Hand-over after the visit to a builder of small robots and positioning machines.

They need a small AC servo motor of 100 W with a built-in encoder. It drives one axis directly and is delivered with half of an Oldham coupling on its shaft. They want 100,000 a year at a middle price: ordinary industrial goods, neither the cheapest nor a showpiece.

**Performance**
- 0.318 N m continuous at 3000 rpm, 1.11 N m peak, 6000 rpm top speed.
- Their drive gives 200 V three-phase, 0.84 A continuous and 2.9 A peak.
- 1,048,576 positions a turn, sent over RS-485 from a 5 V supply. The drive must know the rotor's pole position before the shaft moves.
- No holding brake.

**Loads and surroundings**
- 78 N across the shaft, 20 mm in front of the flange, and 54 N along it toward the motor.
- Continuous duty in air up to 40 °C, bolted to an aluminium plate.
- IP65, except where the shaft comes out; the machine's guard covers that spot.
- Fitters pull and twist the leads while wiring.

**What it must fit**
- 40 mm square flange, 30 h7 pilot 2.5 mm high, two M4 cap screws on a 46 mm circle. These are tightened from the motor's side with a straight key.
- Shaft 8 h6, standing out 25 mm, with a seat for a 3 mm JIS key and an M3 thread in its end; some axes carry a pulley.
- Coupling half 20 mm across, its tenon 9.5 mm wide and 4.5 mm high.
- Power lead with a four-way plug of 6.35 mm pitch, protective earth included. Encoder lead with a six-way plug of IEEE 1394 shape. Both at least 250 mm long.

**Room and mass**
- At most 95 mm behind the flange face, including any lead that bends there.
- At most 35 mm from the shaft's axis on one side, and 22 mm on the other three.
- At most 0.5 kg with leads and coupling half, since some motors ride on moving arms.

The designer's answer:

### What 100 W in a 40 mm square asks for

The rated point is 0.318 N m × 314 rad/s = 100 W. The drive's currents set the torque constant: at least 0.318/0.84 = 0.38 N m/A, and 1.11/2.9 = 0.38 at the peak.

The side load acts 24.5 mm in front of the front bearing's middle, and the bearings are 48.8 mm apart. The front bearing therefore carries 78 × 73.3/48.8 = 117 N and the rear one 39 N.

Length is tight. A lead leaving the rear face would bend there: four diameters of a 6.5 mm cable add 26 mm, and an 82.5 mm body becomes 108.5 mm against the 95 allowed. Both leads leave on the one side that has room. From front to rear lie the front bracket, frame, a resin collar, the rear bracket and the encoder cover.

### Twelve teeth wound one by one

I choose a permanent-magnet motor with twelve teeth and ten poles. The core is 37 mm across and 30 mm long, with a 23.6 mm bore. The rotor is 23 mm across, so the running gap is 0.3 mm. Rated torque is a shear of 0.318/(2π × 0.0115² × 0.030) = 13 kPa in that gap.

A one-piece core would be simpler, but a winding needle must pass between the coils. Each coil side has about 7.3 mm² of room, and a 1.2 mm lane takes 0.6 × 3.6 = 2.2 mm² of it. So the core is twelve segments, each wound alone with 84 turns of 0.25 mm wire and then welded into a ring. Sixty sheets in twelve segments make 72 million sheets a year, which pays for a die that also locks the sheets together.

PPS caps insulate the tooth ends and polyester film the sides. Each rear cap holds two pins, and a ring-shaped board on these pins joins four coils to a phase. Epoxy encases the ends and closes the slots.

I estimate 0.41 N m/A. At 6000 rpm that gives 0.41 × 628/√3 = 149 V between phases, below the drive's 200 V. Heat is the hard part: 0.84 A in 0.049 mm² is 17 A/mm². At about 9.5 ohm a phase, the copper loses 3 × 0.84² × 9.5 = 20 W when cold.

### A rotor that turns smoothly

Neodymium loaf magnets sit on two sintered steel yokes, pressed on with 0.02 mm of interference. Cogging repeats every 6°, so the second row is turned by 3°. Glass tape holds the magnets, and brass rings at both ends are drilled for balance.

### A frame 0.8 mm thick where the key passes

An M4 head is 7 mm across and sits 23 mm from the axis, so it reaches in to 19.5 mm. Two opposite corners are cut back to 19.3 mm all the way behind the flange, which leaves 0.8 mm of frame over the 18.5 mm bore radius. A cast frame would need draft: 1° over 31 mm is 0.54 mm, most of that wall. The frame is therefore extruded 6063, sawn and bored. The brackets are short and full of pockets and seats, so they are die cast in A380 and turned where they fit.

The core is shrunk in with 0.03 mm of interference. Aluminium grows more than steel, so this grip is gone after a rise of 0.03/(37 × 11e-6) = 74 K. A bonding compound therefore backs it, and lugs in the collar stop the core's rear face and clock it.

The 8 mm collar is PPS, to slow heat on its way to the encoder. Two dowels pass through it and set the rear bracket to the frame. Two M3 × 55 screws in the full corners pull brackets, frame and collar together.

### Shaft, bearings and coupling half

The front bearing, 8 × 19 × 6, takes thrust both ways. A shoulder and a retaining ring hold it on the shaft, and a 2 mm steel plate clamps its outer ring. A push of 54 N toward the motor goes through the ring and the bearing to that plate and its two M2 screws, 27 N each. The rear bearing, 6 × 15 × 5, slides in its seat against a 25 N wave spring, so the shaft can grow.

The shaft is C45, turned and ground. Its weakest loaded section is the ring's groove, 7.6 mm across: 78 × 21.5/43 = 39 MPa in bending, before the notch is counted.

The coupling half is 6061, slit and clamped by one M2.5 screw, so it comes off without marking the shaft. A 6 mm key backs the clamp. If the key took all of 1.11 N m, 1110/4 = 278 N on its straight flank of 3 × 1.5 mm would press at about 62 MPa.

### A million positions from 512 lines

A magnet on the shaft's end with a sensor chip would be shorter, but it gives one signal period a turn. A signal error of 0.1% is then 0.001/2π of a turn, or 167 counts. With 512 lines on a glass disc the same error is 0.3 count, and the controller divides each period by 2048. Three further tracks give the pole position at standstill.

The lines run at 9 mm radius. Centring within 0.005 mm still leaves 0.005/(9 × 2π) × 1,048,576 = 93 counts. The controller therefore stores the run-out, measured against a master encoder. A moulded PPS cup closes the disc off from dust and carries the emitter below it and the board above.

### Leads that can be pulled, covers that stay tight

The power cable has a square ferrule in a cradle of the lead cover, which takes pull and twist before the phase cores do; these have slack. The encoder cable's ferrule is potted in its elbow. Its small plug enters through a window in the encoder cover, so the lead can be finished on the bench.

The covers are flame-retardant PBT, injection moulded. Their gaskets and grommets are moulded nitrile rubber. Each gasket has a bead, and feet on the cover stop the squeeze at 23% of the free height. Flange sealant closes the three body seams.

The earth core ends in a lug with a serrated washer, on a spot cut bare in the frame's paint. The collar insulates the rear bracket, so that bracket is earthed through dowels and screws.

### Order of building, and what can be opened again

1. Cap, line and wind the teeth; weld the ring; add collar and wiring board; pot.
2. Shrink this stator into the warm frame.
3. Build the rotor, put the retainer and bearings on, and screw it into the front bracket.
4. Slide the rotor in; add spring, rear bracket and long screws.
5. Solder the phases, fasten the earth and close the lead cover.
6. Fit the encoder, centre its disc, align the board, calibrate and close the cover.
7. Plug in the encoder lead, screw the elbow down, then fit key and coupling half.

The elbow and both covers open with a screwdriver. A new encoder needs calibration again, and a potted stator can't be repaired.

### Check against the brief

- **Torque and current:** to be tested; the estimated constant has 7% in hand at the peak, where saturation has yet to be worked out.
- **6000 rpm:** to be tested, for balance and for the winding's own voltage drop on top of the 149 V.
- **Continuous duty at 40 °C:** to be tested. This is the main risk, at 17 A/mm². The hot winding's temperature has to be worked out first; above the polyester film's 130 °C or so, the core must grow into the 12.5 mm of length left.
- **Shaft loads:** met for the strength of the shaft (39 MPa, or 156 with a notch factor of 4, against some 250 for C45 in rotating bending) and the bearing's plate (27/2.07 = 13 MPa in its screws). Bearing life is to be worked out for the hours the buyer wants; the coupling clamp's hold against 54 N is to be tested.
- **Positions a turn, RS-485, standstill position:** disc, tracks and detector are provided; the LED and the board's 3.3 V regulator, controller and line driver are not drawn, and must be laid out before function and accuracy can be tested.
- **IP65:** to be tested. The shaft has only a 0.3 mm gap, no seal, as the brief permits.
- **Flange, shaft, coupling half, plugs:** met in size: 40 mm square, pilot 30 h7 × 2.5, holes on 46; shaft 8 h6 × 25, 3 mm key seat, M3; half 20 across, tenon 9.5 × 4.5; four ways at 6.35, six of IEEE 1394 shape. The key clears the body, with 0.2 mm at the screw heads; play in the 4.3 mm holes can take 0.15 of that, and a knurled head, up to 7.22 mm across, another 0.11, so the front bracket's relief must go deeper.
- **Length:** met, 82.5 mm of 95.
- **Room round the axis:** met for the motor itself, 31.7 mm of 35 over the power grommet and 20.1 mm of 22 on the other sides; the loose leads have to be led away within the machine, by a route to be asked of the buyer.
- **Leads:** met, about 300 mm against 250. Pull and twist to be tested.
- **Protective earth:** provided; resistance to the rear bracket to be tested.
- **No brake:** met; the shaft turns freely without current.
- **Mass:** not shown yet. The estimate is 410 g of 500, the motor's 400 g and the hub; the pieces have to be summed, leads and plugs included.
- **Price:** not costed. Segment winding and disc centring are the dear steps, to be costed first at 100,000 a year.

design.py (build123d, millimetres) builds the pieces and their assembly, and ends with product, the parts list, where each made piece names the folder of its shop programs. Its other words: bodies: what moves as one, the first standing still; joins: how the copies of a body hold; joints: a tree, each at 0 in the pose drawn; cables: drawn only; order: each copy with the way it comes from, and how far; show: about six seconds of the product at work; stands: false if it is held, hung or bolted down; mounted: what a wall, door or bench holds; in_place: wound, tied or threaded where it sits; carries: the load of its use; yearly: how many are made in a year; spec: the ratings, loads, sizes and flows of such a product; drives: what moves each axis; tools: tool points with their payload; tolerances: datums, sizes and fits that matter, by piece. Part 1 of 2:

FILE: design.py
"""AC servo motor, 100 W, 200 V, 40 mm flange, with a 20-bit optical encoder and an Oldham hub on its shaft.

Motor coordinates: Z runs along the shaft from the flange face to the rear, Y is up, X is to the right seen from the rear.
A name that ends in _Z is a distance behind the flange face."""
import functools
import math

from build123d import *


# Body section
SQUARE = 40
HALF = SQUARE / 2
CORNER_R = 3.5
RELIEF_AT = 19.3  # from the axis to the floor of the two corner reliefs: 0.2 clear of the head of an M4 cap screw
RELIEF_R = 12
RELIEF_EDGE_R = 0.8
MOUNT_ANGLE = 45
TIE_XY = 15
TIES = [(-TIE_XY, TIE_XY), (TIE_XY, -TIE_XY)]
DOWEL_XY, DOWEL_D, DOWEL_L, DOWEL_GRIP = 17.6, 2, 14, 3.5  # two ISO 2338 dowels set the rear bracket to the frame, through the collar
DOWELS = [(-DOWEL_XY, DOWEL_XY), (DOWEL_XY, -DOWEL_XY)]
DOWEL_TIGHT, DOWEL_SLIDING, DOWEL_CLEAR = 2, 2.02, 2.2  # the holes for these m6 pins in frame, rear bracket and collar
DOWEL_DEPTH, DOWEL_DRILL, REAMER_ROOM = 3.7, 1.85, 0.6
DRAFT = 1
CORE_DRAFT = 3
CAST_R = 0.8
LEAD_IN = 0.3

# Seams along the body
FRAME_Z = 13
COLLAR_Z = 44
REAR_Z = 52
ENCODER_Z = 60
LENGTH = 82.5
GASKET_GAP, OUTLET_GAP = 0.8, 1.2  # thickness of the encoder's gasket and of the two outlets', and height of the feet on their covers
BEAD_RISE, BEAD_W, BEAD_INSET = 0.3, 0.6, 0.45  # the bead that the cover presses flat rises by this share of the thickness
GASKET_PROUD = 0.3
FOOT_D = 4

# Screws: clearance holes, tap drills and pitches
CLEAR = {2: 2.4, 2.5: 2.9, 3: 3.4}
TAP_DRILL = {2: 1.6, 2.5: 2.05, 3: 2.5}
PITCH = {2: 0.4, 2.5: 0.45, 3: 0.5}
DRILL_POINT = 140

# Front bracket: 40 mm servo flange, pilot 30 h7, two M4 holes on a 46 mm circle
FLANGE_T = 5
PILOT_D, PILOT_H, PILOT_CHAMFER = 30, 2.5, 0.5
MOUNT_PCD, MOUNT_D = 46, 4.3
TIE_BORE_D, TIE_BORE_DEPTH = 7, 4.2
SHAFT_HOLE_D = 8.6
CLIP_ROOM_D, CLIP_ROOM_Z = 16.5, -0.3
FRONT_BOSS_D, FRONT_WEB = 23, 2
ROOM_D = 35.2
SPIGOT_H, SPIGOT_PLAY = 1.5, 0.02
RIB_W = 4.6
RETAINER_R = 11.5
RETAINER_SCREWS = [(0, RETAINER_R), (0, -RETAINER_R)]
SINK_D, SINK_HOLE_D, SINK_HEAD_D, SINK_SCREW_L = 4.3, 2.2, 3.8, 12
RETAINER_T, RETAINER_BORE, RETAINER_EAR_R = 2, 16.5, 3

# Bearings: bore, outside, width, outside of the inner ring
FRONT_BEARING = (8, 19, 6, 11.5)  # 698
REAR_BEARING = (6, 15, 5, 8.9)  # 696
FRONT_BEARING_Z = 1.5
REAR_BEARING_Z = 50.8
RETAINER_Z = FRONT_BEARING_Z + FRONT_BEARING[2]
RETAINER_NIP = 0.15  # the outer ring stands proud of its boss, so that the retainer clamps even the narrowest bearing
BOSS_Z = RETAINER_Z - RETAINER_NIP
WAVE_Z = REAR_BEARING_Z + REAR_BEARING[2]
WAVE_ROOM, WAVE_TURNS, WAVE_T, WAVE_OD, WAVE_ID = 2.6, 3, 0.25, 14.5, 11.6
WAVE_BITE = 0.1  # the spring is pressed to half its free length, and drawn so far into each of its seats

# Stator: twelve wound segments. In a segment X runs outward along the tooth
SLOTS = 12
CORE_D, BORE_D = 37, 23.6
SHRINK_FIT = 0.03
STACK_Z, STACK_L, SHEET_T = 15, 30, 0.5
SHEETS = round(STACK_L / SHEET_T)
TOOTH_W, SHOE_X, SHOE_ANGLE, YOKE_X = 2.6, 12.4, 11, 16.5
JOINT_RIB_R, JOINT_PLAY, PEG_X, PEG_HOLE_D, PUNCH_R = 0.35, 0.02, 16.5, 1, 0.25
LOCKS, LOCK_D, LOCK_H = [(13, 0), (14.9, 0)], 1, 0.25  # half-sheared pegs, by which the die locks each sheet to the next
LINER_T, LINER_LAP, LINER_GAP = 0.25, 1.4, 0.02  # the film laps the insulator at each end of the stack, and stays off the middle of the slot
LINER_L, SHOE_FLAP, YOKE_FLAP = STACK_L + 2 * LINER_LAP, 1.2, 2.4
CAP_R, CAP_INNER_H, CAP_H, CAP_INNER_W, CAP_OUTER_W, PEG_L = 0.5, 3.7, 4.5, 5.6, 6.6, 1.5
CAP_SADDLE = LINER_LAP + CAP_R
POST_R, POST_H, BOARD_SEAT_W = 18.2, 3.2, 2.4  # the rear insulator's outer cheek, which holds the two terminal pins
PIN_X, PIN_Y, PIN_D, PIN_L, PIN_AT = 17.25, 2.2, 0.5, 5, 0.8
WIRE_D, WRAP_TURNS = 0.3, 3  # over the enamel; turns round each pin
COIL_X0, COIL_X1 = SHOE_X + LINER_T, YOKE_X - LINER_T
POT_Z, POT_BORE_Z, POT_END_Z, POT_D = 10.1, 10.9, 51.7, 34.9
WIRING_Z = STACK_Z + STACK_L + CAP_H
WIRING_T, WIRING_D, WIRING_BORE, WIRING_HOLE_D = 1, 36.7, 24.8, 0.9
TONGUE_W, TONGUE_TOP, PHASE_PITCH, PHASE_HOLE_D = 14, 28, 4.8, 1.1
NOTCH_W, NOTCH_Z = 15, 48.8
COLLAR_BORE, CORE_STOP_R, CORE_STOP_L, CORE_STOP_PLAY = 37.2, 17.2, 2.5, 0.2

# Rotor: ten poles in two rows, staggered by half a cogging period
POLES, STAGGER = 10, 3
ROTOR_D, WRAP_T = 23, 0.2
YOKE_FLAT, YOKE_L, YOKE_BORE, PRESS_FIT = 9.3, STACK_L / 2, 10, 0.02
MAGNET_W, MAGNET_EDGE, MAGNET_CREST = 5.8, 0.8, 3.6
RING_D, RING_T, RING_BORE = 22.5, 2.5, 10.07

# Shaft: 8 h6 with a seat for a JIS B 1301 key 3 x 3, and an M3 end thread
SHAFT_D, TIP_Z, TIP_CHAMFER = 8, -25, 0.4
TIP_THREAD_L, TIP_CENTRE_D = 6, 3.6
KEY_W, KEY_SEAT_DEPTH, KEY_SEAT_L = 3, 1.8, 14
KEY_L, KEY_FIT = 6, 0.02  # the seat is P9, and grips the key
KEY_ANGLE = -106
JOURNAL_FIT = 0.005  # k5
CLIP_T, CLIP_GROOVE_D, CLIP_GROOVE_W = 0.8, 7.6, 0.9  # DIN 471 for 8 mm
NECK_D, STOP_D, STOP_L, REAR_NECK_D = 9.8, 11.5, 1.5, 8
STUB_D, STUB_Z, END_Z, STUB_PLAY = 5, 56.5, 66.2, 0.005
END_THREAD_L, END_CENTRE_D = 5.2, 2.9  # M2.5
SEAT_Z0, SEAT_Z1 = STACK_Z - RING_T, STACK_Z + STACK_L + RING_T

# Oldham hub, clamp type; X is square to the tenon
HUB_D, HUB_L, HUB_CHAMFER, HUB_PLAY = 20, 14, 0.3, 0.01
TENON_W, TENON_H = 9.5, 4.5
HUB_ANGLE = 130
SLIT_W, CROSS_SLIT_AT, CROSS_SLIT_TO = 0.5, 7.2, 6.5
CLAMP_X, CLAMP_AT, CLAMP_SEAT, CLAMP_BORE_D = -6.5, 10.8, 2.2, 4.8
HUB_KEYWAY_TO, RUN_OUT_D, RUN_OUT_W = 5.4, 11.4, 2  # the keyway is slotted from the rear into a turned groove

# Rear bracket
REAR_L = ENCODER_Z - REAR_Z
REAR_BOSS_D, REAR_BOSS_H, REAR_ROOM_D, REAR_WEB, REAR_HOLE_D = 19, 1.5, 34.4, 1.8, 6.6
BASE_PILOT_D, BASE_PILOT_H, BASE_PLAY = 12, 1.2, 0.15
BASE_SCREWS = [(13.6, 0), (-13.6, 0)]
COVER_SCREW_R, COVER_SCREW_ANGLE = 19.7, 145
REAR_THREAD_L = 4.6

# Encoder; heights are from the rear bracket's face
BASE_D, BASE_WALL, BASE_H, BASE_POST_D, BASE_HOLE_D = 30, 1.2, 11.7, 4.6, 2.2
BASE_PEGS, BASE_PEG_L = [(-8.2, -11.6), (9.2, 10.8)], 3
OPTIC_PEG_D, OPTIC_HOLE_D = 1.4, 1.5
TRACK_R = 9  # middle of the 512 lines; the index lies just outside them, and the pole tracks U, V and W just inside
DISC_D, DISC_BORE, DISC_T, DISC_AT, DISC_PLAY = 22, 8, 1, 8.7, 0.2  # the play is the room in which the disc's lines are centred
DISC_HUB_D, DISC_HUB_AT, DISC_FLANGE_D, DISC_FLANGE_T, DISC_SPIGOT_H = 10, 1.8, 13, 1, 1.5
DISC_WEB_AT, DISC_WEB_T, DISC_WELL_D = END_Z - ENCODER_Z, 1.5, 4.8
EMITTER_AT, EMITTER_T, EMITTER_R, EMITTER_W, EMITTER_TOP = 2, 1, 13.4, 14, -5.8
EMITTER_PEGS = [(-4.6, -TRACK_R), (4.6, -TRACK_R)]
EMITTER_LEADS = [(-3.4, -11.8), (3.4, -11.8)]
STAKE_D, STAKE_L, STAKE_COLLAR_D, STAKE_COLLAR_T, STAKE_HOLE_D = 0.6, 12, 1.2, 0.6, 0.8  # the emitter board's two pins
JACK_D, JACK_L, JACK_RIM_D, JACK_RIM_T, JACK_HOLE_D = 1.3, 3.6, 1.7, 0.4, 1.4  # their receptacles in the encoder board
PLUG_GRIP = 0.03
LENS_D, LENS_H, LENS_CROWN, LENS_FOOT_T, LED_ROOM_D, LED_ROOM_H = 4.6, 3.5, 1.6, 1.1, 2.4, 3.3
BOARD_D, BOARD_T = 32, 1.2
DETECTOR_W, DETECTOR_T, MASK_W, MASK_T = 4, 0.9, 3.4, 0.5
SOCKET_X, SOCKET_Y, SOCKET_W, SOCKET_L, SOCKET_H, SOCKET_PITCH = -3, 11, 7, 4.2, 2.9, 1

# Encoder cover
COVER_Z = ENCODER_Z + GASKET_GAP
COVER_L = LENGTH - COVER_Z
WALL = 1.5
COVER_EDGE_R = 0.6
COVER_SEAT_Z, COVER_WELL_D = 76, 4.4
COVER_STEP, COVER_STEP_R = 1.7, 3  # the rear face is set back round each screw
BULKHEAD_AT, BULKHEAD_R, BULKHEAD_T = 30, 12, 1.2  # an arc across each corner that has screws in it
PAD_Y = 20.1

# Lead cover; it stands on the middle of the top flat
LEAD_X, LEAD_Z = -2.5, 44
LEAD_W, LEAD_L, LEAD_H = 25, 28, 11.3
LEAD_CORNER_R, LEAD_EDGE_R, SCALLOP_R, LEAD_SEAT = 2.5, 1.8, 2.6, 7.3
LEAD_SCREW_L, LEAD_WASHER_D, LEAD_WASHER_T = 10, 4.5, 0.4
LEAD_SCREWS = [(x, y) for x in (-10, 10) for y in (-11, 11)]
LEAD_THREAD_L = 3.1
POWER_D, POWER_H, CORE_WIRE_D = 6.5, 5.5, 1.8
GROMMET_D, GROMMET_L, GROMMET_NECK_D, GROMMET_LIP = 12.4, 4, 8.4, 1.2
GRIP = 0.3  # what a grommet is squeezed by, on its diameter
EARTH_X, EARTH_Z, LUG_T, LUG_L, LUG_ANGLE = -9.5, 40.5, 0.8, 6.5, 120
EARTH_SPOT_D, EARTH_SPOT_DEPTH, WASHER_D, WASHER_BORE, WASHER_T = 6, 0.2, 5.5, 2.7, 0.4  # DIN 6798 A for M2.5
POWER_STOP_W, POWER_STOP_R, SIGNAL_STOP_D, CABLE_STOP_L, CRIMP_BITE = 8, 1.5, 6.1, 2.5, 0.3  # ferrules crimped into the two jackets, the power cable's square
CRADLE_W, CRADLE_RIB, CRADLE_PLAY, LIP_ROOM = 15, 1, 0.2, 1.55  # the lead cover's pockets for the square ferrule and the grommet's lip
POWER_STOP_Y = -LEAD_L / 2 + WALL + LIP_ROOM + CRADLE_RIB + CRADLE_PLAY

# Encoder cable elbow; X and Y are those of the product, about the middle of its plate
ELBOW_X, ELBOW_Z = -2.5, 70.7
ELBOW_W, ELBOW_L, ELBOW_CORNER_R, ELBOW_T, ELBOW_EDGE_R, ELBOW_PROUD = 21.4, 18, 2.6, 1.8, 0.5, 0.5
ELBOW_SCREWS, ELBOW_SEAT_D = [(8.3, -6.6), (-8.3, 6.6)], 4.7
ELBOW_BEAD_FRONT, ELBOW_BEAD_REAR = 8, 9.5  # how far the sealed face reaches each way from the line through the two screws
ELBOW_PILOT_D, ELBOW_PILOT_L, ELBOW_RIB_W, ELBOW_RIB_Y = 1.8, 5.5, 4.2, 13.7
HOOD_AT, HOOD_ANGLE, HOOD_D, HOOD_L, HOOD_H, HOOD_BLEND = (5.7, 0.5), -135, 8.6, 7.5, 6.6, 1.2
BUSH_D, BUSH_L, BUSH_HEAD_D, BUSH_HEAD_L = 6.6, 2.2, 7.4, 1.2
HOOD_ROOM_D, SIGNAL_STOP_AT, HOOD_FILL_AT = 6.5, 3.8, 1.5  # resin fills the hood down to this height, and locks the ferrule in it
WINDOW_AT, WINDOW_W, WINDOW_L, WINDOW_R = (1, 1.8), 9.6, 8.8, 1.2  # the lead plug goes through it into its socket
SIGNAL_D, SIGNAL_WIRE_D, BUNDLE_D = 5, 0.7, 2.4
JACKET_END = CABLE_STOP_L + 0.2  # from a ferrule's outer face

# Label, plugs and ties
LABEL_L, LABEL_W, LABEL_T, LABEL_R, LABEL_Z, LABEL_Y = 38, 22, 0.1, 1, 33.5, 5
PLUG_PITCH, PLUG_L, PLUG_W, PLUG_T, SILO_D, SILO_L = 6.35, 15.3, 27, 7.2, 5, 12  # Universal MATE-N-LOK
SHELL_L, SHELL_W, SHELL_TAIL_W, SHELL_T, NOSE_L, NOSE_W, NOSE_T = 31, 19, 13.4, 11, 10.5, 11.2, 6.2  # IEEE 1394 nose
SHELL_GRIP, NOSE_PITCH = 12, 1.6
SLEEVE_L = 20

BELOW = (Align.CENTER, Align.CENTER, Align.MAX)
ABOVE = (Align.CENTER, Align.CENTER, Align.MIN)


def polar(r, degrees):
    return r * math.cos(math.radians(degrees)), r * math.sin(math.radians(degrees))


def slope(degrees):
    return math.tan(math.radians(degrees))


def body_section(inset=0.0, relieved=True):
    """The body's square, with a relief behind each mounting hole."""
    with BuildSketch() as sketch:
        RectangleRounded(SQUARE - 2 * inset, SQUARE - 2 * inset, CORNER_R - inset)
        if relieved:
            with PolarLocations(RELIEF_AT + RELIEF_R, 2, MOUNT_ANGLE):
                Circle(RELIEF_R + inset, mode=Mode.SUBTRACT)
            fillet([v for v in sketch.vertices() if v.X * v.Y > 0], RELIEF_EDGE_R)
    return sketch.sketch


def drafted(sketch, height, angle):
    """A level sketch drawn up, or down if height is negative; it narrows by the angle as it goes, or widens if that is negative."""
    solids = []
    for face in sketch.faces():
        with BuildPart() as part:
            extrude(face, abs(height), dir=(0, 0, math.copysign(1, height)))
            draft([f for f in part.faces() if abs(f.normal_at().Z) < 0.01], Plane(face.center(), z_dir=(0, 0, height)), angle)
        solids += part.solids()
    return solids


def cored(sketch, depth):
    """What a die's core takes out of a casting: drafted, and round at its floor."""
    return [solid.fillet(CAST_R, solid.faces().sort_by(Axis.Z)[-1 if depth > 0 else 0].edges()) for solid in drafted(sketch, depth, CORE_DRAFT)]


def turned(points):
    """A solid turned about Z from a profile of (radius, height)."""
    with BuildPart() as part:
        with BuildSketch(Plane.XZ):
            with BuildLine():
                Polyline(*points, close=True)
            make_face()
        revolve(axis=Axis.Z)
    return part.part


def pin_hole(d, start, end):
    """What a mould's tapered pin leaves, d across at its tip, which is at z = start."""
    return turned([(0, start), (d / 2, start), (d / 2 + abs(end - start) * slope(DRAFT * 0.7), end), (0, end)])


def drill_depth(size, thread):
    return thread + 1.5 * PITCH[size] + 0.1


def tapped(size, thread):
    """What a blind tapped hole takes away, from z = 0 downward."""
    r, deep = TAP_DRILL[size] / 2, drill_depth(size, thread)
    return turned([(0, 0), (size / 2, 0), (size / 2, -thread), (r, -thread), (r, -deep), (0, -deep - r / slope(DRILL_POINT / 2))])


def dowel_hole(d):
    """What a blind reamed hole takes away, with its lead-in, from z = 0 downward."""
    r, drilled, deep, c = d / 2, DOWEL_DRILL / 2, DOWEL_DEPTH + REAMER_ROOM, LEAD_IN
    return turned([(0, 0), (r + c, 0), (r, -c), (r, -DOWEL_DEPTH), (drilled, -DOWEL_DEPTH), (drilled, -deep), (0, -deep - drilled / slope(DRILL_POINT / 2))])


def on_top(x, z, y=HALF):
    """A place on the body's top, its X and Y those of the product."""
    return Plane(origin=(x, y, z), x_dir=(-1, 0, 0), z_dir=(0, 1, 0)).location


COVER_SCREWS = [polar(COVER_SCREW_R, COVER_SCREW_ANGLE + half_turn) for half_turn in (0, 180)]
LEAD_HOLES = [(LEAD_X - x, LEAD_Z + y) for x, y in LEAD_SCREWS]
ELBOW_HOLES = [(ELBOW_X - x, ELBOW_Z + y) for x, y in ELBOW_SCREWS]
HOOD = Location((*HOOD_AT, HOOD_H), HOOD_ANGLE)
PHASE_PADS = [(LEAD_X + k * PHASE_PITCH, HALF + POWER_H) for k in (-1, 0, 1)]
TEETH = [Rot(0, 0, k * 360 / SLOTS) for k in range(SLOTS)]
PINS = [(PIN_X, -PIN_Y), (PIN_X, PIN_Y)]
COIL_LEADS = [tuple((tooth * Pos(*pin)).position)[:2] for tooth in TEETH for pin in PINS]


# ---------------------------------------------------------------- Housing

def front_shell(face=0.0, back=0.0, seats=0.0):
    """The front bracket before its seats and holes are cut; face, back and seats are stock on its two ends and under its screws' heads."""
    with BuildPart() as part:
        add(drafted(Pos(0, 0, FLANGE_T) * body_section(relieved=False), -FLANGE_T - face, DRAFT))
        add(drafted(Pos(0, 0, FLANGE_T) * body_section(), FRAME_Z - FLANGE_T + back, DRAFT))
        with BuildSketch(Plane.XY.offset(BOSS_Z + 1), mode=Mode.PRIVATE) as pockets:
            Circle(ROOM_D / 2 - 0.55)
            Circle(FRONT_BOSS_D / 2, mode=Mode.SUBTRACT)
            Rectangle(RIB_W, SQUARE, mode=Mode.SUBTRACT)
            fillet(pockets.vertices(), 1.4)
        add(cored(pockets.sketch, FRONT_WEB - BOSS_Z - 1), mode=Mode.SUBTRACT)
        with BuildSketch(Plane.XY.offset(-face)):
            with Locations(*TIES):
                Circle(TIE_BORE_D / 2 + face * slope(CORE_DRAFT))
        extrude(amount=TIE_BORE_DEPTH + face - seats, taper=CORE_DRAFT, mode=Mode.SUBTRACT)
    return part.part


def front_bore():
    """(radius, z) from the spigot's end to the pilot's face."""
    room, seat = ROOM_D / 2, FRONT_BEARING[1] / 2
    return [(room, FRAME_Z + SPIGOT_H), (room, BOSS_Z), (seat + LEAD_IN, BOSS_Z), (seat, BOSS_Z - LEAD_IN), (seat, FRONT_BEARING_Z), (CLIP_ROOM_D / 2, FRONT_BEARING_Z),
            (CLIP_ROOM_D / 2, CLIP_ROOM_Z), (SHAFT_HOLE_D / 2, CLIP_ROOM_Z), (SHAFT_HOLE_D / 2, -PILOT_H)]


def make_front_bracket():
    pilot, spigot, end = PILOT_D / 2, (CORE_D - SPIGOT_PLAY) / 2, FRAME_Z + SPIGOT_H
    with BuildPart() as part:
        add(front_shell())
        add(turned([(0, 0), (pilot, 0), (pilot, PILOT_CHAMFER - PILOT_H), (pilot - PILOT_CHAMFER, -PILOT_H), (0, -PILOT_H)]))
        add(turned([(0, FRAME_Z), (spigot, FRAME_Z), (spigot, end - LEAD_IN), (spigot - LEAD_IN, end), (0, end)]))
        add(turned([(0, end), *front_bore(), (0, -PILOT_H)]), mode=Mode.SUBTRACT)
        with PolarLocations(MOUNT_PCD / 2, 2, MOUNT_ANGLE):
            Cylinder(MOUNT_D / 2, FLANGE_T, align=ABOVE, mode=Mode.SUBTRACT)
        with Locations(*TIES):
            Hole(CLEAR[3] / 2)
        with Locations(Plane.XY.offset(-PILOT_H).reverse()):
            with Locations(*RETAINER_SCREWS):
                CounterSinkHole(SINK_HOLE_D / 2, SINK_D / 2, PILOT_H + RETAINER_Z, 90)
    return part.part


def make_retainer():
    with BuildPart() as part:
        with BuildSketch() as plate:
            Circle(FRONT_BOSS_D / 2)
            with Locations(*RETAINER_SCREWS):
                Circle(RETAINER_EAR_R)
            fillet([v for v in plate.vertices() if abs(math.hypot(v.X, v.Y) - FRONT_BOSS_D / 2) < 0.01 and abs(v.Y) > 1], 1)
            Circle(RETAINER_BORE / 2, mode=Mode.SUBTRACT)
        extrude(amount=RETAINER_T)
        with Locations(*RETAINER_SCREWS):
            Hole(2 / 2)
    return part.part


def make_frame():
    length, bore = COLLAR_Z - FRAME_Z, CORE_D / 2
    with BuildPart() as part:
        extrude(body_section(), length)
        add(turned([(0, 0), (bore + LEAD_IN, 0), (bore, LEAD_IN), (bore, length - LEAD_IN), (bore + LEAD_IN, length), (0, length)]), mode=Mode.SUBTRACT)
        with Locations(*TIES):
            Hole(CLEAR[3] / 2)
        with Locations(*[(x, y, length) for x, y in DOWELS]):
            add(dowel_hole(DOWEL_TIGHT), mode=Mode.SUBTRACT)
        (right, z), (left, _) = sorted(hole for hole in LEAD_HOLES if hole[1] < COLLAR_Z)
        with Locations(on_top(right, z - FRAME_Z)):
            add(tapped(2, LEAD_THREAD_L), mode=Mode.SUBTRACT)
        with Locations(on_top(left, z - FRAME_Z)):  # the wall is too thin here for a blind hole: the screw's patch seals the thread
            Cylinder(2 / 2, HALF / 2, align=BELOW, mode=Mode.SUBTRACT)
        with Locations(on_top(EARTH_X, EARTH_Z - FRAME_Z)):  # earth screw, on a spot that is cut through the paint
            Cylinder(EARTH_SPOT_D / 2, EARTH_SPOT_DEPTH, align=BELOW, mode=Mode.SUBTRACT)
            Cylinder(2.5 / 2, HALF / 2, align=BELOW, mode=Mode.SUBTRACT)
    return part.part


def collar_opening(stock=0.0):
    """The room in the collar as if it had no stops: the bore for the core's end, the bore behind it, and the way for the wiring board's tongue."""
    length, stop, r = REAR_Z - COLLAR_Z + stock, STACK_Z + STACK_L - COLLAR_Z, COLLAR_BORE / 2
    with BuildPart() as part:
        add(turned([(0, -stock), (r + LEAD_IN + stock, -stock), (r, LEAD_IN), (r, stop), (r + length * slope(DRAFT / 2), length), (0, length)]))
        with BuildSketch(Plane.XY.offset(length), mode=Mode.PRIVATE) as notch:
            with Locations((LEAD_X, HALF)):
                Rectangle(NOTCH_W, HALF * 0.8)
        add(drafted(notch.sketch, NOTCH_Z - REAR_Z - stock, DRAFT))
    return part.part


@functools.cache
def core_stops():
    """Twelve lugs that the core's rear face seats on."""
    with BuildSketch(Plane.XY.offset(STACK_Z + STACK_L - COLLAR_Z)) as lugs:
        Circle(COLLAR_BORE / 2 + 0.3)
        Circle(CORE_STOP_R, mode=Mode.SUBTRACT)
        with PolarLocations(CORE_STOP_R, SLOTS):
            Rectangle(CAP_OUTER_W, CAP_OUTER_W + CORE_STOP_PLAY, mode=Mode.SUBTRACT)
    return drafted(lugs.sketch, CORE_STOP_L, DRAFT)


def collar_moulding(stock=0.0):
    """stock is left on both faces."""
    length = REAR_Z - COLLAR_Z + stock
    with BuildPart() as part:
        add(drafted(Pos(0, 0, -stock) * body_section(), length + stock, DRAFT / 2))
        add(collar_opening(stock), mode=Mode.SUBTRACT)
        add(core_stops())
        for places, d in ((TIES, CLEAR[3]), (DOWELS, DOWEL_CLEAR)):
            with Locations(*places):
                add(pin_hole(d, -stock, length), mode=Mode.SUBTRACT)
    return part.part


def make_collar():
    """Lies between frame and rear bracket, keeps the winding's heat from the encoder, and sets the depth of the core in the frame."""
    return collar_moulding()


def rear_shell(back=0.0):
    """The rear bracket before its seats and holes are cut; back is stock on its rear face."""
    with BuildPart() as part:
        add(drafted(body_section(), REAR_L + back, DRAFT))
        with BuildSketch(mode=Mode.PRIVATE) as pockets:
            Circle(REAR_ROOM_D / 2 - 0.1)
            Circle(REAR_BOSS_D / 2, mode=Mode.SUBTRACT)
            Rectangle(SQUARE, RIB_W, mode=Mode.SUBTRACT)
            with Locations((max(LEAD_HOLES)[0], HALF - 2)):  # boss for a screw of the lead cover
                Circle(RIB_W, mode=Mode.SUBTRACT)
            fillet(pockets.vertices(), 1.3)
        add(cored(pockets.sketch, REAR_L - REAR_WEB), mode=Mode.SUBTRACT)
    return part.part


def rear_boss(length):
    """The part of the bearing's boss that stands out in front of the rear bracket."""
    return turned([(0, 0), (REAR_BOSS_D / 2, 0), (REAR_BOSS_D / 2 - length * slope(CORE_DRAFT), -length), (0, -length)])


def make_rear_bracket():
    seat, floor = REAR_BEARING[1] / 2, WAVE_Z + WAVE_ROOM - REAR_Z
    pilot, top = BASE_PILOT_D / 2, REAR_L + BASE_PILOT_H
    with BuildPart() as part:
        add(rear_shell())
        add(turned([(0, REAR_L), (pilot, REAR_L), (pilot, top - LEAD_IN), (pilot - LEAD_IN, top), (0, top)]))
        add(rear_boss(REAR_BOSS_H))
        add(turned([(0, -REAR_BOSS_H), (seat + LEAD_IN, -REAR_BOSS_H), (seat, LEAD_IN - REAR_BOSS_H), (seat, floor), (REAR_HOLE_D / 2, floor), (REAR_HOLE_D / 2, top), (0, top)]), mode=Mode.SUBTRACT)
        with Locations(*TIES):
            Hole(3 / 2)
        with Locations(*[Location((x, y, 0), (180, 0, 0)) for x, y in DOWELS]):
            add(dowel_hole(DOWEL_SLIDING), mode=Mode.SUBTRACT)
        with Locations(*[(x, y, REAR_L) for x, y in BASE_SCREWS + COVER_SCREWS]):
            add(tapped(2, REAR_THREAD_L), mode=Mode.SUBTRACT)
        with Locations(*[on_top(x, z - REAR_Z) for x, z in LEAD_HOLES if z > REAR_Z]):
            add(tapped(2, LEAD_THREAD_L), mode=Mode.SUBTRACT)
    return part.part


def make_label():
    with BuildPart() as part:
        with BuildSketch():
            RectangleRounded(LABEL_L, LABEL_W, LABEL_R)
        extrude(amount=LABEL_T)
    return part.part


# ---------------------------------------------------------------- Stator

@functools.cache
def segment():
    """One tooth with its length of yoke; a rib at one end of the yoke lies in a groove of the next, and the rounded outer corners take the weld."""
    outer, bore, edge = (CORE_D + SHRINK_FIT) / 2, BORE_D / 2, 180 / SLOTS
    tip, joint = polar(bore, SHOE_ANGLE), (YOKE_X, YOKE_X * slope(edge))
    with BuildSketch() as sketch:
        with BuildLine():
            for side in (1, -1):
                Polyline(*[(x, side * y) for x, y in (tip, (SHOE_X, SHOE_X * slope(SHOE_ANGLE)), (SHOE_X, TOOTH_W / 2), (YOKE_X, TOOTH_W / 2), joint, polar(outer, edge))])
            ThreePointArc(polar(bore, SHOE_ANGLE), (bore, 0), polar(bore, -SHOE_ANGLE))
            ThreePointArc(polar(outer, edge), (outer, 0), polar(outer, -edge))
        make_face()
        fillet([v for v in sketch.vertices() if abs(abs(v.Y) - TOOTH_W / 2) < 0.01 or math.hypot(v.X, v.Y) > outer - 0.01], PUNCH_R)
        middle = (outer + math.hypot(*joint)) / 2
        with Locations(polar(middle, edge)):
            Circle(JOINT_RIB_R)
        with Locations(polar(middle, -edge)):
            Circle(JOINT_RIB_R + JOINT_PLAY, mode=Mode.SUBTRACT)
    return sketch.sketch


def make_lamination():
    with BuildPart() as part:
        with BuildSketch():
            add(segment())
            with Locations((PEG_X, 0)):
                Circle(PEG_HOLE_D / 2, mode=Mode.SUBTRACT)
        extrude(amount=SHEET_T)
        with Locations(*[(x, y, SHEET_T) for x, y in LOCKS]):
            Cylinder(LOCK_D / 2, LOCK_H, align=ABOVE)
        with Locations(*LOCKS):
            Cylinder(LOCK_D / 2, LOCK_H, align=ABOVE, mode=Mode.SUBTRACT)
    return part.part


def cheeks(outer, post_h, bore=BORE_D / 2):
    """An insulator's two cheeks, flush with shoe and yoke, between the radii bore and outer; the outer one is post_h high beside its middle."""
    with BuildPart() as part:
        with BuildSketch():
            with Locations((SHOE_X, 0)):
                Rectangle(TOOTH_W, CAP_INNER_W, align=(Align.MAX, Align.CENTER))
            Circle(bore, mode=Mode.SUBTRACT)
        extrude(amount=CAP_INNER_H)
        for width, height in ((CAP_OUTER_W, post_h), (BOARD_SEAT_W, CAP_H)):
            with BuildSketch():
                with Locations((YOKE_X, 0)):
                    Rectangle(TOOTH_W, width, align=(Align.MIN, Align.CENTER))
                Circle(outer, mode=Mode.INTERSECT)
            extrude(amount=height)
    return part.part


def tooth_cap(outer, post_h):
    """Caps one end of a tooth: a saddle for the wire between two cheeks, and a peg that enters the stack. The liners lap its sides."""
    with BuildPart() as part:
        with Locations(((SHOE_X + YOKE_X) / 2, 0)):
            Box(YOKE_X - SHOE_X, TOOTH_W, CAP_SADDLE, align=ABOVE)
        fillet(part.edges().filter_by(Axis.X).group_by(Axis.Z)[-1], CAP_R)
        add(cheeks(outer, post_h))
        with Locations((PEG_X, 0)):
            Cylinder(PEG_HOLE_D / 2 - 0.04, PEG_L, align=BELOW)
    return part.part


def make_insulator():
    return tooth_cap(POT_D / 2, CAP_H)


def make_terminal_insulator():
    """The rear cap: its outer cheek is moulded round the two pins, and carries the wiring board between them."""
    with BuildPart() as part:
        add(tooth_cap(POST_R, POST_H))
        with Locations(*[(x, y, PIN_AT) for x, y in PINS]):
            add(make_terminal_pin(), mode=Mode.SUBTRACT)
        with Locations(*LOCKS):
            Cylinder(LOCK_D / 2 + 0.1, LOCK_H + 0.05, align=ABOVE, mode=Mode.SUBTRACT)
    return part.part


def slot_side(x, inset):
    """The y of a line that runs beside the middle of the slot, inset from it."""
    return x * slope(180 / SLOTS) - inset / math.cos(math.pi / SLOTS)


def half_slot(inset):
    """The corners of one side of a slot, set in by inset, from the shoe's tip round to the yoke's."""
    x0, x1, y = SHOE_X + inset, YOKE_X - inset, TOOTH_W / 2 + inset
    return [(x0, slot_side(x0, LINER_GAP + inset)), (x0, y), (x1, y), (x1, slot_side(x1, LINER_GAP + inset))]


def slot_room(inset):
    with BuildSketch() as sketch:
        Polygon(*half_slot(inset), align=None)
        fillet(sketch.vertices(), 2 * LINER_T - inset)
    return sketch.sketch


def make_liner():
    """A film that wraps one side of a coil. Its two flaps are held open for the winding and then lie over it, between one phase and the next."""
    shoe, _, _, yoke = half_slot(0)
    slit = math.dist(shoe, yoke) - SHOE_FLAP - YOKE_FLAP
    with BuildPart() as part:
        with BuildSketch():
            add(slot_room(0))
            add(slot_room(LINER_T), mode=Mode.SUBTRACT)
            with Locations(Location(shoe, 180 / SLOTS) * Pos(SHOE_FLAP + slit / 2, 0)):
                Rectangle(slit, 4 * LINER_T, mode=Mode.SUBTRACT)
        extrude(amount=LINER_L / 2, both=True)
    return part.part


@functools.cache
def end_turns():
    """The room that a coil fills beyond its liners, saddles included."""
    inner = TOOTH_W / 2 + LINER_T
    with BuildPart() as part:
        for x in (COIL_X0, COIL_X1):
            half = slot_side(x, LINER_GAP + LINER_T)
            with BuildSketch(Plane.YZ.offset(x)):
                RectangleRounded(2 * half, STACK_L + 2 * (CAP_SADDLE + half - inner), half - inner + CAP_R)
        loft(ruled=True)
        Box(SQUARE, SQUARE, LINER_L, mode=Mode.SUBTRACT)
    return part.part


@functools.cache
def coil_ends():
    """The wire's start and finish, each led over the cheek and wrapped on its pin."""
    with BuildPart() as part:
        with BuildSketch(Plane.XY.offset(STACK_L / 2 + POST_H)):
            with Locations(*PINS):
                Circle(PIN_D / 2 + WIRE_D)
        extrude(amount=WRAP_TURNS * WIRE_D)
        with Locations(*[(x, y, STACK_L / 2 + POST_H) for x, y in PINS]):
            Box(PIN_X - COIL_X1 + WIRE_D, WIRE_D, WIRE_D, align=(Align.MAX, Align.CENTER, Align.MIN))
    return part.part


def make_coil():
    """84 turns of 0.25 mm wire, in a room that takes 85 at its largest, 0.297 over the enamel. Drawn as that room."""
    with BuildPart() as part:
        with BuildSketch():
            add(slot_room(LINER_T))
            mirror(about=Plane.XZ)
        extrude(amount=LINER_L / 2, both=True)
        add(end_turns())
        with BuildSketch(Plane.YZ):
            RectangleRounded(TOOTH_W + 2 * LINER_T, STACK_L + 2 * CAP_SADDLE, CAP_R)
        extrude(amount=HALF, mode=Mode.SUBTRACT)
        add(coil_ends())
        with Locations(*PINS):
            Hole(PIN_D / 2)
    return part.part


def make_potting():
    """Epoxy that encases both ends of the winding, the wiring board and its joints, and closes the slots; its origin is the middle of the stack."""
    middle, bore, ends = STACK_Z + STACK_L / 2, BORE_D / 2, STACK_L / 2
    with BuildPart() as tooth:
        add(end_turns())
        add(coil_ends())
        with BuildSketch(Plane.YZ.offset(SHOE_X)):
            RectangleRounded(TOOTH_W, STACK_L + 2 * CAP_SADDLE, CAP_R)
        extrude(amount=YOKE_X - SHOE_X)
        add(Rot(180, 0, 0) * Pos(0, 0, ends) * cheeks(POST_R, CAP_H, bore - 0.5))
        add(Pos(0, 0, ends) * cheeks(POST_R, POST_H, bore - 0.5))
        with Locations(*[(x, y, ends + PIN_AT) for x, y in PINS]):
            Cylinder(PIN_D / 2, PIN_L, align=ABOVE)
    with BuildPart() as part:
        add(Pos(0, 0, COLLAR_Z - middle) * collar_opening())
        with BuildSketch(Plane.XY.offset(ends)):
            add(body_section(0.1))
        extrude(amount=POT_END_Z - middle - ends, mode=Mode.INTERSECT)
        add([Pos(0, 0, COLLAR_Z - middle) * lug for lug in core_stops()], mode=Mode.SUBTRACT)
        Hole(bore)
        add(turned([(bore, POT_BORE_Z - middle), (COIL_X1, POT_Z - middle), (POT_D / 2, POT_Z - middle), (POT_D / 2, -ends), (bore, -ends)]))
        with BuildSketch():
            Circle(YOKE_X)
            Circle(bore, mode=Mode.SUBTRACT)
            for place in TEETH:
                add(place * segment(), mode=Mode.SUBTRACT)
        extrude(amount=ends, both=True)
        with BuildSketch():  # what the liners and the coils' sides fill
            RegularPolygon(YOKE_X, SLOTS, major_radius=False, rotation=180 / SLOTS)
            RegularPolygon(SHOE_X, SLOTS, major_radius=False, rotation=180 / SLOTS, mode=Mode.SUBTRACT)
        extrude(amount=LINER_L / 2, both=True, mode=Mode.SUBTRACT)
        with Locations(*TEETH):
            add(tooth.part, mode=Mode.SUBTRACT)
        extrude(Pos(0, 0, WIRING_Z - middle) * wiring_outline(), WIRING_T, mode=Mode.SUBTRACT)
    return part.part


@functools.cache
def wiring_outline():
    with BuildSketch() as sketch:
        Circle(WIRING_D / 2)
        with Locations((LEAD_X, TONGUE_TOP / 2)):
            RectangleRounded(TONGUE_W, TONGUE_TOP, 1)
        fillet([v for v in sketch.vertices() if 0 < v.Y < WIRING_D / 2], 1)
        Circle(WIRING_BORE / 2, mode=Mode.SUBTRACT)
    return sketch.sketch


def make_wiring_board():
    """Joins the coils in star; its tongue reaches up into the lead cover."""
    with BuildPart() as part:
        extrude(wiring_outline(), WIRING_T)
        with Locations(*COIL_LEADS):
            Hole(WIRING_HOLE_D / 2)
        with Locations(*PHASE_PADS):
            Hole(PHASE_HOLE_D / 2)
    return part.part


# ---------------------------------------------------------------- Rotor

def shaft_profile():
    """(diameter, z) along the shaft from its tip to its rear end."""
    front, rear, seat, stub = FRONT_BEARING[0] + JOURNAL_FIT, REAR_BEARING[0] + JOURNAL_FIT, YOKE_BORE + PRESS_FIT, STUB_D - STUB_PLAY
    groove = FRONT_BEARING_Z - CLIP_GROOVE_W
    return [(SHAFT_D - 2 * TIP_CHAMFER, TIP_Z), (SHAFT_D, TIP_Z + TIP_CHAMFER), (SHAFT_D, groove), (CLIP_GROOVE_D, groove), (CLIP_GROOVE_D, FRONT_BEARING_Z),
            (front, FRONT_BEARING_Z), (front, RETAINER_Z), (NECK_D - 2 * LEAD_IN, RETAINER_Z), (NECK_D, RETAINER_Z + LEAD_IN), (NECK_D, SEAT_Z0 - 1), (seat, SEAT_Z0 - 0.5), (seat, SEAT_Z1),
            (STOP_D, SEAT_Z1), (STOP_D, SEAT_Z1 + STOP_L), (REAR_NECK_D, SEAT_Z1 + STOP_L), (REAR_NECK_D, REAR_BEARING_Z), (rear, REAR_BEARING_Z),
            (rear, STUB_Z - (rear - stub) / 2), (stub, STUB_Z), (stub, END_Z - LEAD_IN), (stub - 2 * LEAD_IN, END_Z)]


def make_shaft():
    with BuildPart() as part:
        add(turned([(0, TIP_Z), *[(d / 2, z) for d, z in shaft_profile()], (0, END_Z)]))
        with Locations(Plane.XY.offset(TIP_Z).reverse()):
            add(tapped(3, TIP_THREAD_L), mode=Mode.SUBTRACT)
            Cone(TIP_CENTRE_D / 2 - 0.6, TIP_CENTRE_D / 2, 0.6 / slope(30), align=BELOW, mode=Mode.SUBTRACT)
        with Locations((0, 0, END_Z)):
            add(tapped(2.5, END_THREAD_L), mode=Mode.SUBTRACT)
            Cone(END_CENTRE_D / 2 - 0.6, END_CENTRE_D / 2, 0.6 / slope(30), align=BELOW, mode=Mode.SUBTRACT)
        with BuildSketch(Plane.YZ.offset(SHAFT_D / 2)):
            with Locations((0, TIP_Z)):
                SlotOverall(2 * KEY_SEAT_L, KEY_W - KEY_FIT, rotation=90)
        extrude(amount=-KEY_SEAT_DEPTH, mode=Mode.SUBTRACT)
    return part.part


def make_yoke():
    with BuildPart() as part:
        with BuildSketch() as flats:
            RegularPolygon(YOKE_FLAT, POLES, major_radius=False, rotation=180 / POLES)
            fillet(flats.vertices(), 0.6)
            Circle(YOKE_BORE / 2, mode=Mode.SUBTRACT)
        extrude(amount=YOKE_L)
        chamfer(part.edges().filter_by(GeomType.CIRCLE).filter_by(lambda e: abs(e.radius - YOKE_BORE / 2) < 0.01), LEAD_IN)
    return part.part


def make_magnet():
    """A loaf section: thin edges lower the cogging."""
    crest = ROTOR_D / 2 - WRAP_T
    shoulder = math.sqrt(crest ** 2 - (MAGNET_CREST / 2) ** 2)
    with BuildPart() as part:
        with BuildSketch():
            with BuildLine():
                Polyline((shoulder, MAGNET_CREST / 2), (YOKE_FLAT + MAGNET_EDGE, MAGNET_W / 2), (YOKE_FLAT, MAGNET_W / 2), (YOKE_FLAT, -MAGNET_W / 2),
                         (YOKE_FLAT + MAGNET_EDGE, -MAGNET_W / 2), (shoulder, -MAGNET_CREST / 2))
                ThreePointArc((shoulder, -MAGNET_CREST / 2), (crest, 0), (shoulder, MAGNET_CREST / 2))
            make_face()
        extrude(amount=YOKE_L)
    return part.part


def tube(outside, inside, length):
    with BuildPart() as part:
        with BuildSketch():
            Circle(outside / 2)
            Circle(inside / 2, mode=Mode.SUBTRACT)
        extrude(amount=length)
    return part.part


def make_wrap():
    return tube(ROTOR_D, ROTOR_D - 2 * WRAP_T, STACK_L)


def make_balance_ring():
    """Closes one end of the magnets, and is drilled to balance the rotor."""
    with BuildPart() as part:
        add(tube(RING_D, RING_BORE, RING_T))
        chamfer(part.edges().filter_by(GeomType.CIRCLE).group_by(SortBy.RADIUS)[0], LEAD_IN)
    return part.part


def make_coupling_hub():
    """The tenon's face is z = 0. The part behind the cross slit is split, and one screw draws it shut."""
    r, bore, c = HUB_D / 2, (SHAFT_D + HUB_PLAY) / 2, HUB_CHAMFER
    with BuildPart() as part:
        add(turned([(bore + c, 0), (r - c, 0), (r, c), (r, HUB_L - c), (r - c, HUB_L), (bore + c, HUB_L), (bore, HUB_L - c), (bore, c)]))
        with Locations((TENON_W / 2 + r / 2, 0), (-TENON_W / 2 - r / 2, 0)):
            Box(r, HUB_D, TENON_H, align=ABOVE, mode=Mode.SUBTRACT)
        with Locations((CROSS_SLIT_TO - r, 0, CROSS_SLIT_AT)):
            Box(HUB_D, HUB_D + 1, SLIT_W, mode=Mode.SUBTRACT)
        with Locations((-r, 0, CROSS_SLIT_AT)):
            Box(HUB_D, SLIT_W, HUB_L, align=ABOVE, mode=Mode.SUBTRACT)
        with Locations((0, 0, CROSS_SLIT_AT + SLIT_W / 2)):
            Cylinder(RUN_OUT_D / 2, RUN_OUT_W, align=BELOW, mode=Mode.SUBTRACT)
        with Locations(Location((0, 0, CROSS_SLIT_AT), KEY_ANGLE - HUB_ANGLE)):  # JIS B 1301 keyway
            Box(HUB_KEYWAY_TO, KEY_W, HUB_L, align=(Align.MIN, Align.CENTER, Align.MIN), mode=Mode.SUBTRACT)
        with Locations(CLAMP):
            Cylinder(CLAMP_BORE_D / 2, r, align=ABOVE, mode=Mode.SUBTRACT)
            Cylinder(CLEAR[2.5] / 2, CLAMP_SEAT, align=BELOW, mode=Mode.SUBTRACT)
            Cylinder(2.5 / 2, HUB_D, align=BELOW, mode=Mode.SUBTRACT)
    return part.part


CLAMP = Location((CLAMP_X, -CLAMP_SEAT, CLAMP_AT), (90, 0, 0))


# ---------------------------------------------------------------- Encoder

def make_disc_hub():
    """Its web is screwed against the shaft's end, which sets the disc 0.6 from the slit mask and as far from the lens."""
    bore, body, flange, spigot, c = STUB_D / 2, DISC_HUB_D / 2, DISC_FLANGE_D / 2, (DISC_BORE - DISC_PLAY) / 2, LEAD_IN
    top, under, seat, hole, well = DISC_AT + DISC_SPIGOT_H, DISC_AT - DISC_FLANGE_T, DISC_WEB_AT + DISC_WEB_T, CLEAR[2.5] / 2, DISC_WELL_D / 2
    return turned([(well, top), (well, seat), (hole, seat), (hole, DISC_WEB_AT), (bore, DISC_WEB_AT), (bore, DISC_HUB_AT + c), (bore + c, DISC_HUB_AT), (body, DISC_HUB_AT),
                   (body, under), (flange, under), (flange, DISC_AT), (spigot, DISC_AT), (spigot, top - c), (spigot - c, top)])


def make_disc():
    return tube(DISC_D, DISC_BORE, DISC_T)


def make_encoder_base():
    """A cup round the disc that carries the emitter and the board; its pegs lead the board onto the emitter's pins."""
    with BuildPart() as part:
        with BuildSketch(mode=Mode.PRIVATE) as outside:
            Circle(BASE_D / 2)
            with Locations(*BASE_SCREWS):
                Circle(BASE_POST_D / 2)
        add(drafted(outside.sketch, BASE_H, DRAFT))
        with BuildSketch(Plane.XY.offset(BASE_H), mode=Mode.PRIVATE) as room:
            Circle(BASE_D / 2 - BASE_WALL + 0.1)
            with Locations(*BASE_SCREWS):
                Circle(BASE_POST_D / 2 - 0.2, mode=Mode.SUBTRACT)
            with Locations(*BASE_PEGS):
                Circle(OPTIC_PEG_D / 2 + 0.05, mode=Mode.SUBTRACT)
        add(drafted(room.sketch, BASE_WALL - BASE_H, DRAFT), mode=Mode.SUBTRACT)
        Hole((BASE_PILOT_D + BASE_PLAY) / 2)
        with Locations(*BASE_SCREWS):
            add(pin_hole(BASE_HOLE_D, 0, BASE_H), mode=Mode.SUBTRACT)
        with Locations(*[(x, y, BASE_H) for x, y in BASE_PEGS]):
            Cylinder(OPTIC_PEG_D / 2 - 0.05, BASE_PEG_L, align=ABOVE)
        chamfer(part.edges().group_by(Axis.Z)[-1], LEAD_IN)
        with Locations(*EMITTER_PEGS):
            Cylinder(OPTIC_PEG_D, EMITTER_AT, align=ABOVE)
            Cylinder(OPTIC_PEG_D / 2, EMITTER_AT + EMITTER_T + LENS_FOOT_T, align=ABOVE)
    return part.part


@functools.cache
def emitter_outline():
    with BuildSketch() as sketch:
        Circle(EMITTER_R)
        with Locations((0, EMITTER_TOP - EMITTER_R / 2)):
            Rectangle(EMITTER_W, EMITTER_R, mode=Mode.INTERSECT)
    return sketch.sketch


def make_emitter_board():
    with BuildPart() as part:
        extrude(emitter_outline(), EMITTER_T)
        with Locations(*EMITTER_PEGS):
            Hole(OPTIC_HOLE_D / 2)
        with Locations(*EMITTER_LEADS):
            Hole(STAKE_HOLE_D / 2)
    return part.part

def make_emitter_holder():
    """A clear cap whose crown is a lens of 4 mm focal length, with the point-source LED at its focus."""
    with BuildPart() as part:
        with BuildSketch():
            SlotCenterToCenter(EMITTER_PEGS[1][0] * 2, LENS_D - 0.6)
        extrude(amount=LENS_FOOT_T)
        with BuildSketch(Plane.XZ):
            with BuildLine():
                rim = (LENS_D / 2 - LENS_H * slope(DRAFT), LENS_H)
                Polyline((0, LENS_H + LENS_CROWN), (0, 0), (LENS_D / 2, 0), rim)
                TangentArc((0, LENS_H + LENS_CROWN), rim, tangent=(1, 0))
            make_face()
        revolve(axis=Axis.Z)
        Cylinder(LED_ROOM_D / 2, LED_ROOM_H, align=ABOVE, mode=Mode.SUBTRACT)
        with Locations(*[(x, 0) for x, _ in EMITTER_PEGS]):
            Hole(OPTIC_HOLE_D / 2)
    return part.part


def make_encoder_board():
    with BuildPart() as part:
        Cylinder(BOARD_D / 2, BOARD_T, align=ABOVE)
        for places, d in ((BASE_SCREWS, CLEAR[2]), (BASE_PEGS, OPTIC_HOLE_D), (EMITTER_LEADS, JACK_HOLE_D)):
            with Locations(*places):
                Hole(d / 2)
    return part.part


def make_encoder_cover():
    """Its rim is z = 0; two feet reach through the gasket."""
    seat = COVER_SEAT_Z - COVER_Z
    with BuildPart() as part:
        add(drafted(body_section(), COVER_L, DRAFT))
        with BuildSketch(Plane.XY.offset(COVER_L - COVER_STEP)):
            with Locations(*[(x + math.copysign(COVER_STEP_R, x), y + math.copysign(COVER_STEP_R, y)) for x, y in COVER_SCREWS]):
                RectangleRounded(4 * COVER_STEP_R, 4 * COVER_STEP_R, COVER_STEP_R)
        extrude(amount=COVER_STEP, mode=Mode.SUBTRACT)
        fillet(part.edges().group_by(Axis.Z)[-1], COVER_EDGE_R)
        extrude(cover_pad(), ELBOW_Z + ELBOW_L / 2 + ELBOW_PROUD - COVER_Z)
        add(cover_room(), mode=Mode.SUBTRACT)
        with BuildSketch(mode=Mode.PRIVATE) as corners:  # cored out behind the bulkheads
            add(body_section(WALL))
            with PolarLocations(BULKHEAD_AT, 2, COVER_SCREW_ANGLE):
                Circle(BULKHEAD_R - 0.2, mode=Mode.INTERSECT)
            with Locations(*COVER_SCREWS):
                Circle(COVER_WELL_D / 2 + 1, mode=Mode.SUBTRACT)
            pockets = corners.faces().sort_by(SortBy.AREA)[-2:]
        add(drafted(Sketch([pocket.fillet_2d(0.8, [v for v in pocket.vertices() if abs(v.Y) < TIE_XY + 1 or abs(v.X) < TIE_XY]) for pocket in pockets]), COVER_L - COVER_STEP - WALL, DRAFT), mode=Mode.SUBTRACT)
        with Locations(*COVER_SCREWS):
            Cylinder(FOOT_D / 2, GASKET_GAP, align=BELOW)
            add(pin_hole(CLEAR[2] - 0.1, seat, -GASKET_GAP), mode=Mode.SUBTRACT)
        with Locations(*[(x, y, seat) for x, y in COVER_SCREWS]):
            Cone(COVER_WELL_D / 2, COVER_WELL_D / 2 + COVER_L * slope(DRAFT), COVER_L, align=ABOVE, mode=Mode.SUBTRACT)
        add(cover_pins(), mode=Mode.SUBTRACT)
    return part.part


def encoder_rim(inset):
    """The encoder cover's outline set in by inset, passing on the inner side of the cover's screws and of the bracket screws' holes."""
    with BuildSketch() as sketch:
        add(body_section(inset))
        with PolarLocations(BULKHEAD_AT, 2, COVER_SCREW_ANGLE):
            Circle(BULKHEAD_R + min(inset, BULKHEAD_T), mode=Mode.SUBTRACT)
        fillet([v for v in sketch.vertices() if v.X * v.Y < 0], 2.5 - inset)
    return sketch.sketch


def cover_room():
    """The room in the encoder cover, less the walls of its screws' wells and the two ribs that the elbow's screws go into."""
    with BuildPart() as part:
        add(drafted(encoder_rim(WALL), COVER_L - WALL, DRAFT))
        with BuildSketch(Plane.XY.offset(COVER_SEAT_Z - COVER_Z - WALL), mode=Mode.PRIVATE) as wells:
            with Locations(*COVER_SCREWS):
                Circle(COVER_WELL_D / 2 + WALL)
        add(drafted(wells.sketch, COVER_L, -DRAFT / 2), mode=Mode.SUBTRACT)
        for x, z in ELBOW_HOLES:
            with BuildSketch(Plane.XY.offset(z - COVER_Z - ELBOW_RIB_W / 2 - 0.4), mode=Mode.PRIVATE) as rib:
                with Locations((x, ELBOW_RIB_Y + HALF / 4)):
                    SlotOverall(HALF / 2, ELBOW_RIB_W, rotation=90)
            add(drafted(rib.sketch, COVER_L, -DRAFT / 2), mode=Mode.SUBTRACT)
    return part.part


def cover_pad():
    """Section of the level pad that the elbow sits on."""
    with BuildSketch() as sketch:
        with Locations((ELBOW_X, PAD_Y - 0.5)):
            Rectangle(ELBOW_W + 2 * ELBOW_PROUD, 1)
    return sketch.sketch


def window(margin=0.0):
    with BuildSketch() as sketch:
        with Locations(WINDOW_AT):
            RectangleRounded(WINDOW_W + 2 * margin, WINDOW_L + 2 * margin, WINDOW_R + margin)
    return sketch.sketch


def cover_pins():
    """The window over the socket, and the blind pilot holes of the elbow's screws."""
    with BuildPart() as part:
        extrude(on_top(ELBOW_X, ELBOW_Z - COVER_Z, PAD_Y) * window(), -WALL - 1)
        with Locations(*[on_top(x, z - COVER_Z, PAD_Y) for x, z in ELBOW_HOLES]):
            Cylinder(ELBOW_PILOT_D / 2, ELBOW_PILOT_L, align=BELOW)
    return part.part


def gasket(outline, rim, thickness=GASKET_GAP):
    """A flat carrier with a bead on it; rim(inset) is the line that the bead follows."""
    with BuildPart() as part:
        extrude(outline, thickness)
        with BuildSketch(Plane.XY.offset(thickness)):
            add(rim(BEAD_INSET))
            add(rim(BEAD_INSET + BEAD_W), mode=Mode.SUBTRACT)
        extrude(amount=BEAD_RISE * thickness)
        fillet(part.edges().group_by(Axis.Z)[-1], BEAD_W / 3)
    return part.part


def make_encoder_gasket():
    with BuildSketch() as outline:
        add(body_section(-0.1))
        Circle(BOARD_D / 2 + 0.3, mode=Mode.SUBTRACT)
        with Locations(*COVER_SCREWS):
            Circle(FOOT_D / 2 + 0.05, mode=Mode.SUBTRACT)
    return gasket(outline.sketch, encoder_rim)


# ---------------------------------------------------------------- Cable outlets; z = 0 is the face that they are screwed to

def inside_rim(width, length, screws, inset, clear=FOOT_D / 2 - 0.3):
    """A cover's outline set in by inset, passing on the inner side of its screws."""
    with BuildSketch() as sketch:
        Rectangle(width - 2 * inset, length - 2 * inset)
        with Locations(*[(x + math.copysign(2, x), y + math.copysign(2, y)) for x, y in screws]):
            RectangleRounded(2 * (clear + inset + 2), 2 * (clear + inset + 2), clear + inset, mode=Mode.SUBTRACT)
        fillet([v for v in sketch.vertices() if abs(v.X) > width / 2 - inset - 0.01 or abs(v.Y) > length / 2 - inset - 0.01], max(2 - inset, 0.4))
    return sketch.sketch


def lead_room(wall):
    return inside_rim(LEAD_W, LEAD_L, LEAD_SCREWS, wall, SCALLOP_R)


def arch(width, height):
    """An outline on Y = 0, round at the top about the given height and square below."""
    with BuildSketch(Plane.XZ) as sketch:
        with Locations((0, height)):
            Circle(width / 2)
        Polygon((-width / 2 - height * slope(CORE_DRAFT), 0), (width / 2 + height * slope(CORE_DRAFT), 0), (width / 2, height), (-width / 2, height), align=None)
    return sketch.sketch


def lead_shell():
    """The lead cover as a solid block."""
    with BuildPart() as part:
        with BuildSketch(Plane.XY.offset(OUTLET_GAP)):
            RectangleRounded(LEAD_W, LEAD_L, LEAD_CORNER_R)
        extrude(amount=LEAD_H - OUTLET_GAP, taper=DRAFT)
        fillet(part.edges().group_by(Axis.Z)[-1], LEAD_EDGE_R)
        with BuildSketch(Plane.XY.offset(LEAD_SEAT), mode=Mode.PRIVATE) as scallops:
            with Locations(*[(x + math.copysign(SCALLOP_R, x), y + math.copysign(SCALLOP_R, y)) for x, y in LEAD_SCREWS]):
                RectangleRounded(4 * SCALLOP_R, 4 * SCALLOP_R, SCALLOP_R)
        add(drafted(scallops.sketch, LEAD_H, -DRAFT), mode=Mode.SUBTRACT)
        with Locations(*LEAD_SCREWS):
            Cylinder(FOOT_D / 2, OUTLET_GAP, align=ABOVE)
            Hole(CLEAR[2] / 2)
    return part.part


def make_lead_cover():
    """A cradle hangs from its roof behind the grommet: two ribs take the cable's pull and push from the square ferrule, and two cheeks its twist."""
    width, length = POWER_STOP_W + 2 * CRADLE_PLAY, CABLE_STOP_L + 2 * CRADLE_PLAY
    with BuildPart() as part:
        add(lead_shell())
        with BuildSketch(Plane.XY.offset(OUTLET_GAP), mode=Mode.PRIVATE) as room:
            add(lead_room(WALL))
            with Locations((0, POWER_STOP_Y + CABLE_STOP_L / 2)):
                Rectangle(CRADLE_W, length + 2 * CRADLE_RIB, mode=Mode.SUBTRACT)
                Rectangle(width, length)
            with Locations((0, WALL + LIP_ROOM / 2 - LEAD_L / 2)):
                Rectangle(CRADLE_W, LIP_ROOM + 0.1, mode=Mode.SUBTRACT)
                Rectangle(GROMMET_NECK_D + 3, LIP_ROOM)
        add(drafted(room.sketch, LEAD_H - WALL - OUTLET_GAP, DRAFT), mode=Mode.SUBTRACT)
        extrude(Pos(0, -LEAD_L / 2, 0) * arch(GROMMET_NECK_D - GRIP, POWER_H), WALL + 0.5, both=True, mode=Mode.SUBTRACT)
        extrude(Pos(0, POWER_STOP_Y + CABLE_STOP_L / 2, 0) * arch(POWER_D + 2 * CRADLE_PLAY, POWER_H), length / 2 + CRADLE_RIB + 0.5, both=True, mode=Mode.SUBTRACT)
    return part.part


def make_lead_gasket():
    with BuildSketch() as outline:
        RectangleRounded(LEAD_W + 2 * GASKET_PROUD, LEAD_L + 2 * GASKET_PROUD, LEAD_CORNER_R + GASKET_PROUD)
        with Locations((0, -LEAD_L / 2 + 0.5)):  # apron under the grommet
            Ellipse(GROMMET_D / 2, GROMMET_L + 0.8)
        add(lead_room(WALL + 0.5), mode=Mode.SUBTRACT)
        with Locations(*LEAD_SCREWS):
            Circle(FOOT_D / 2, mode=Mode.SUBTRACT)
    return gasket(outline.sketch, functools.partial(inside_rim, LEAD_W, LEAD_L, LEAD_SCREWS), OUTLET_GAP)
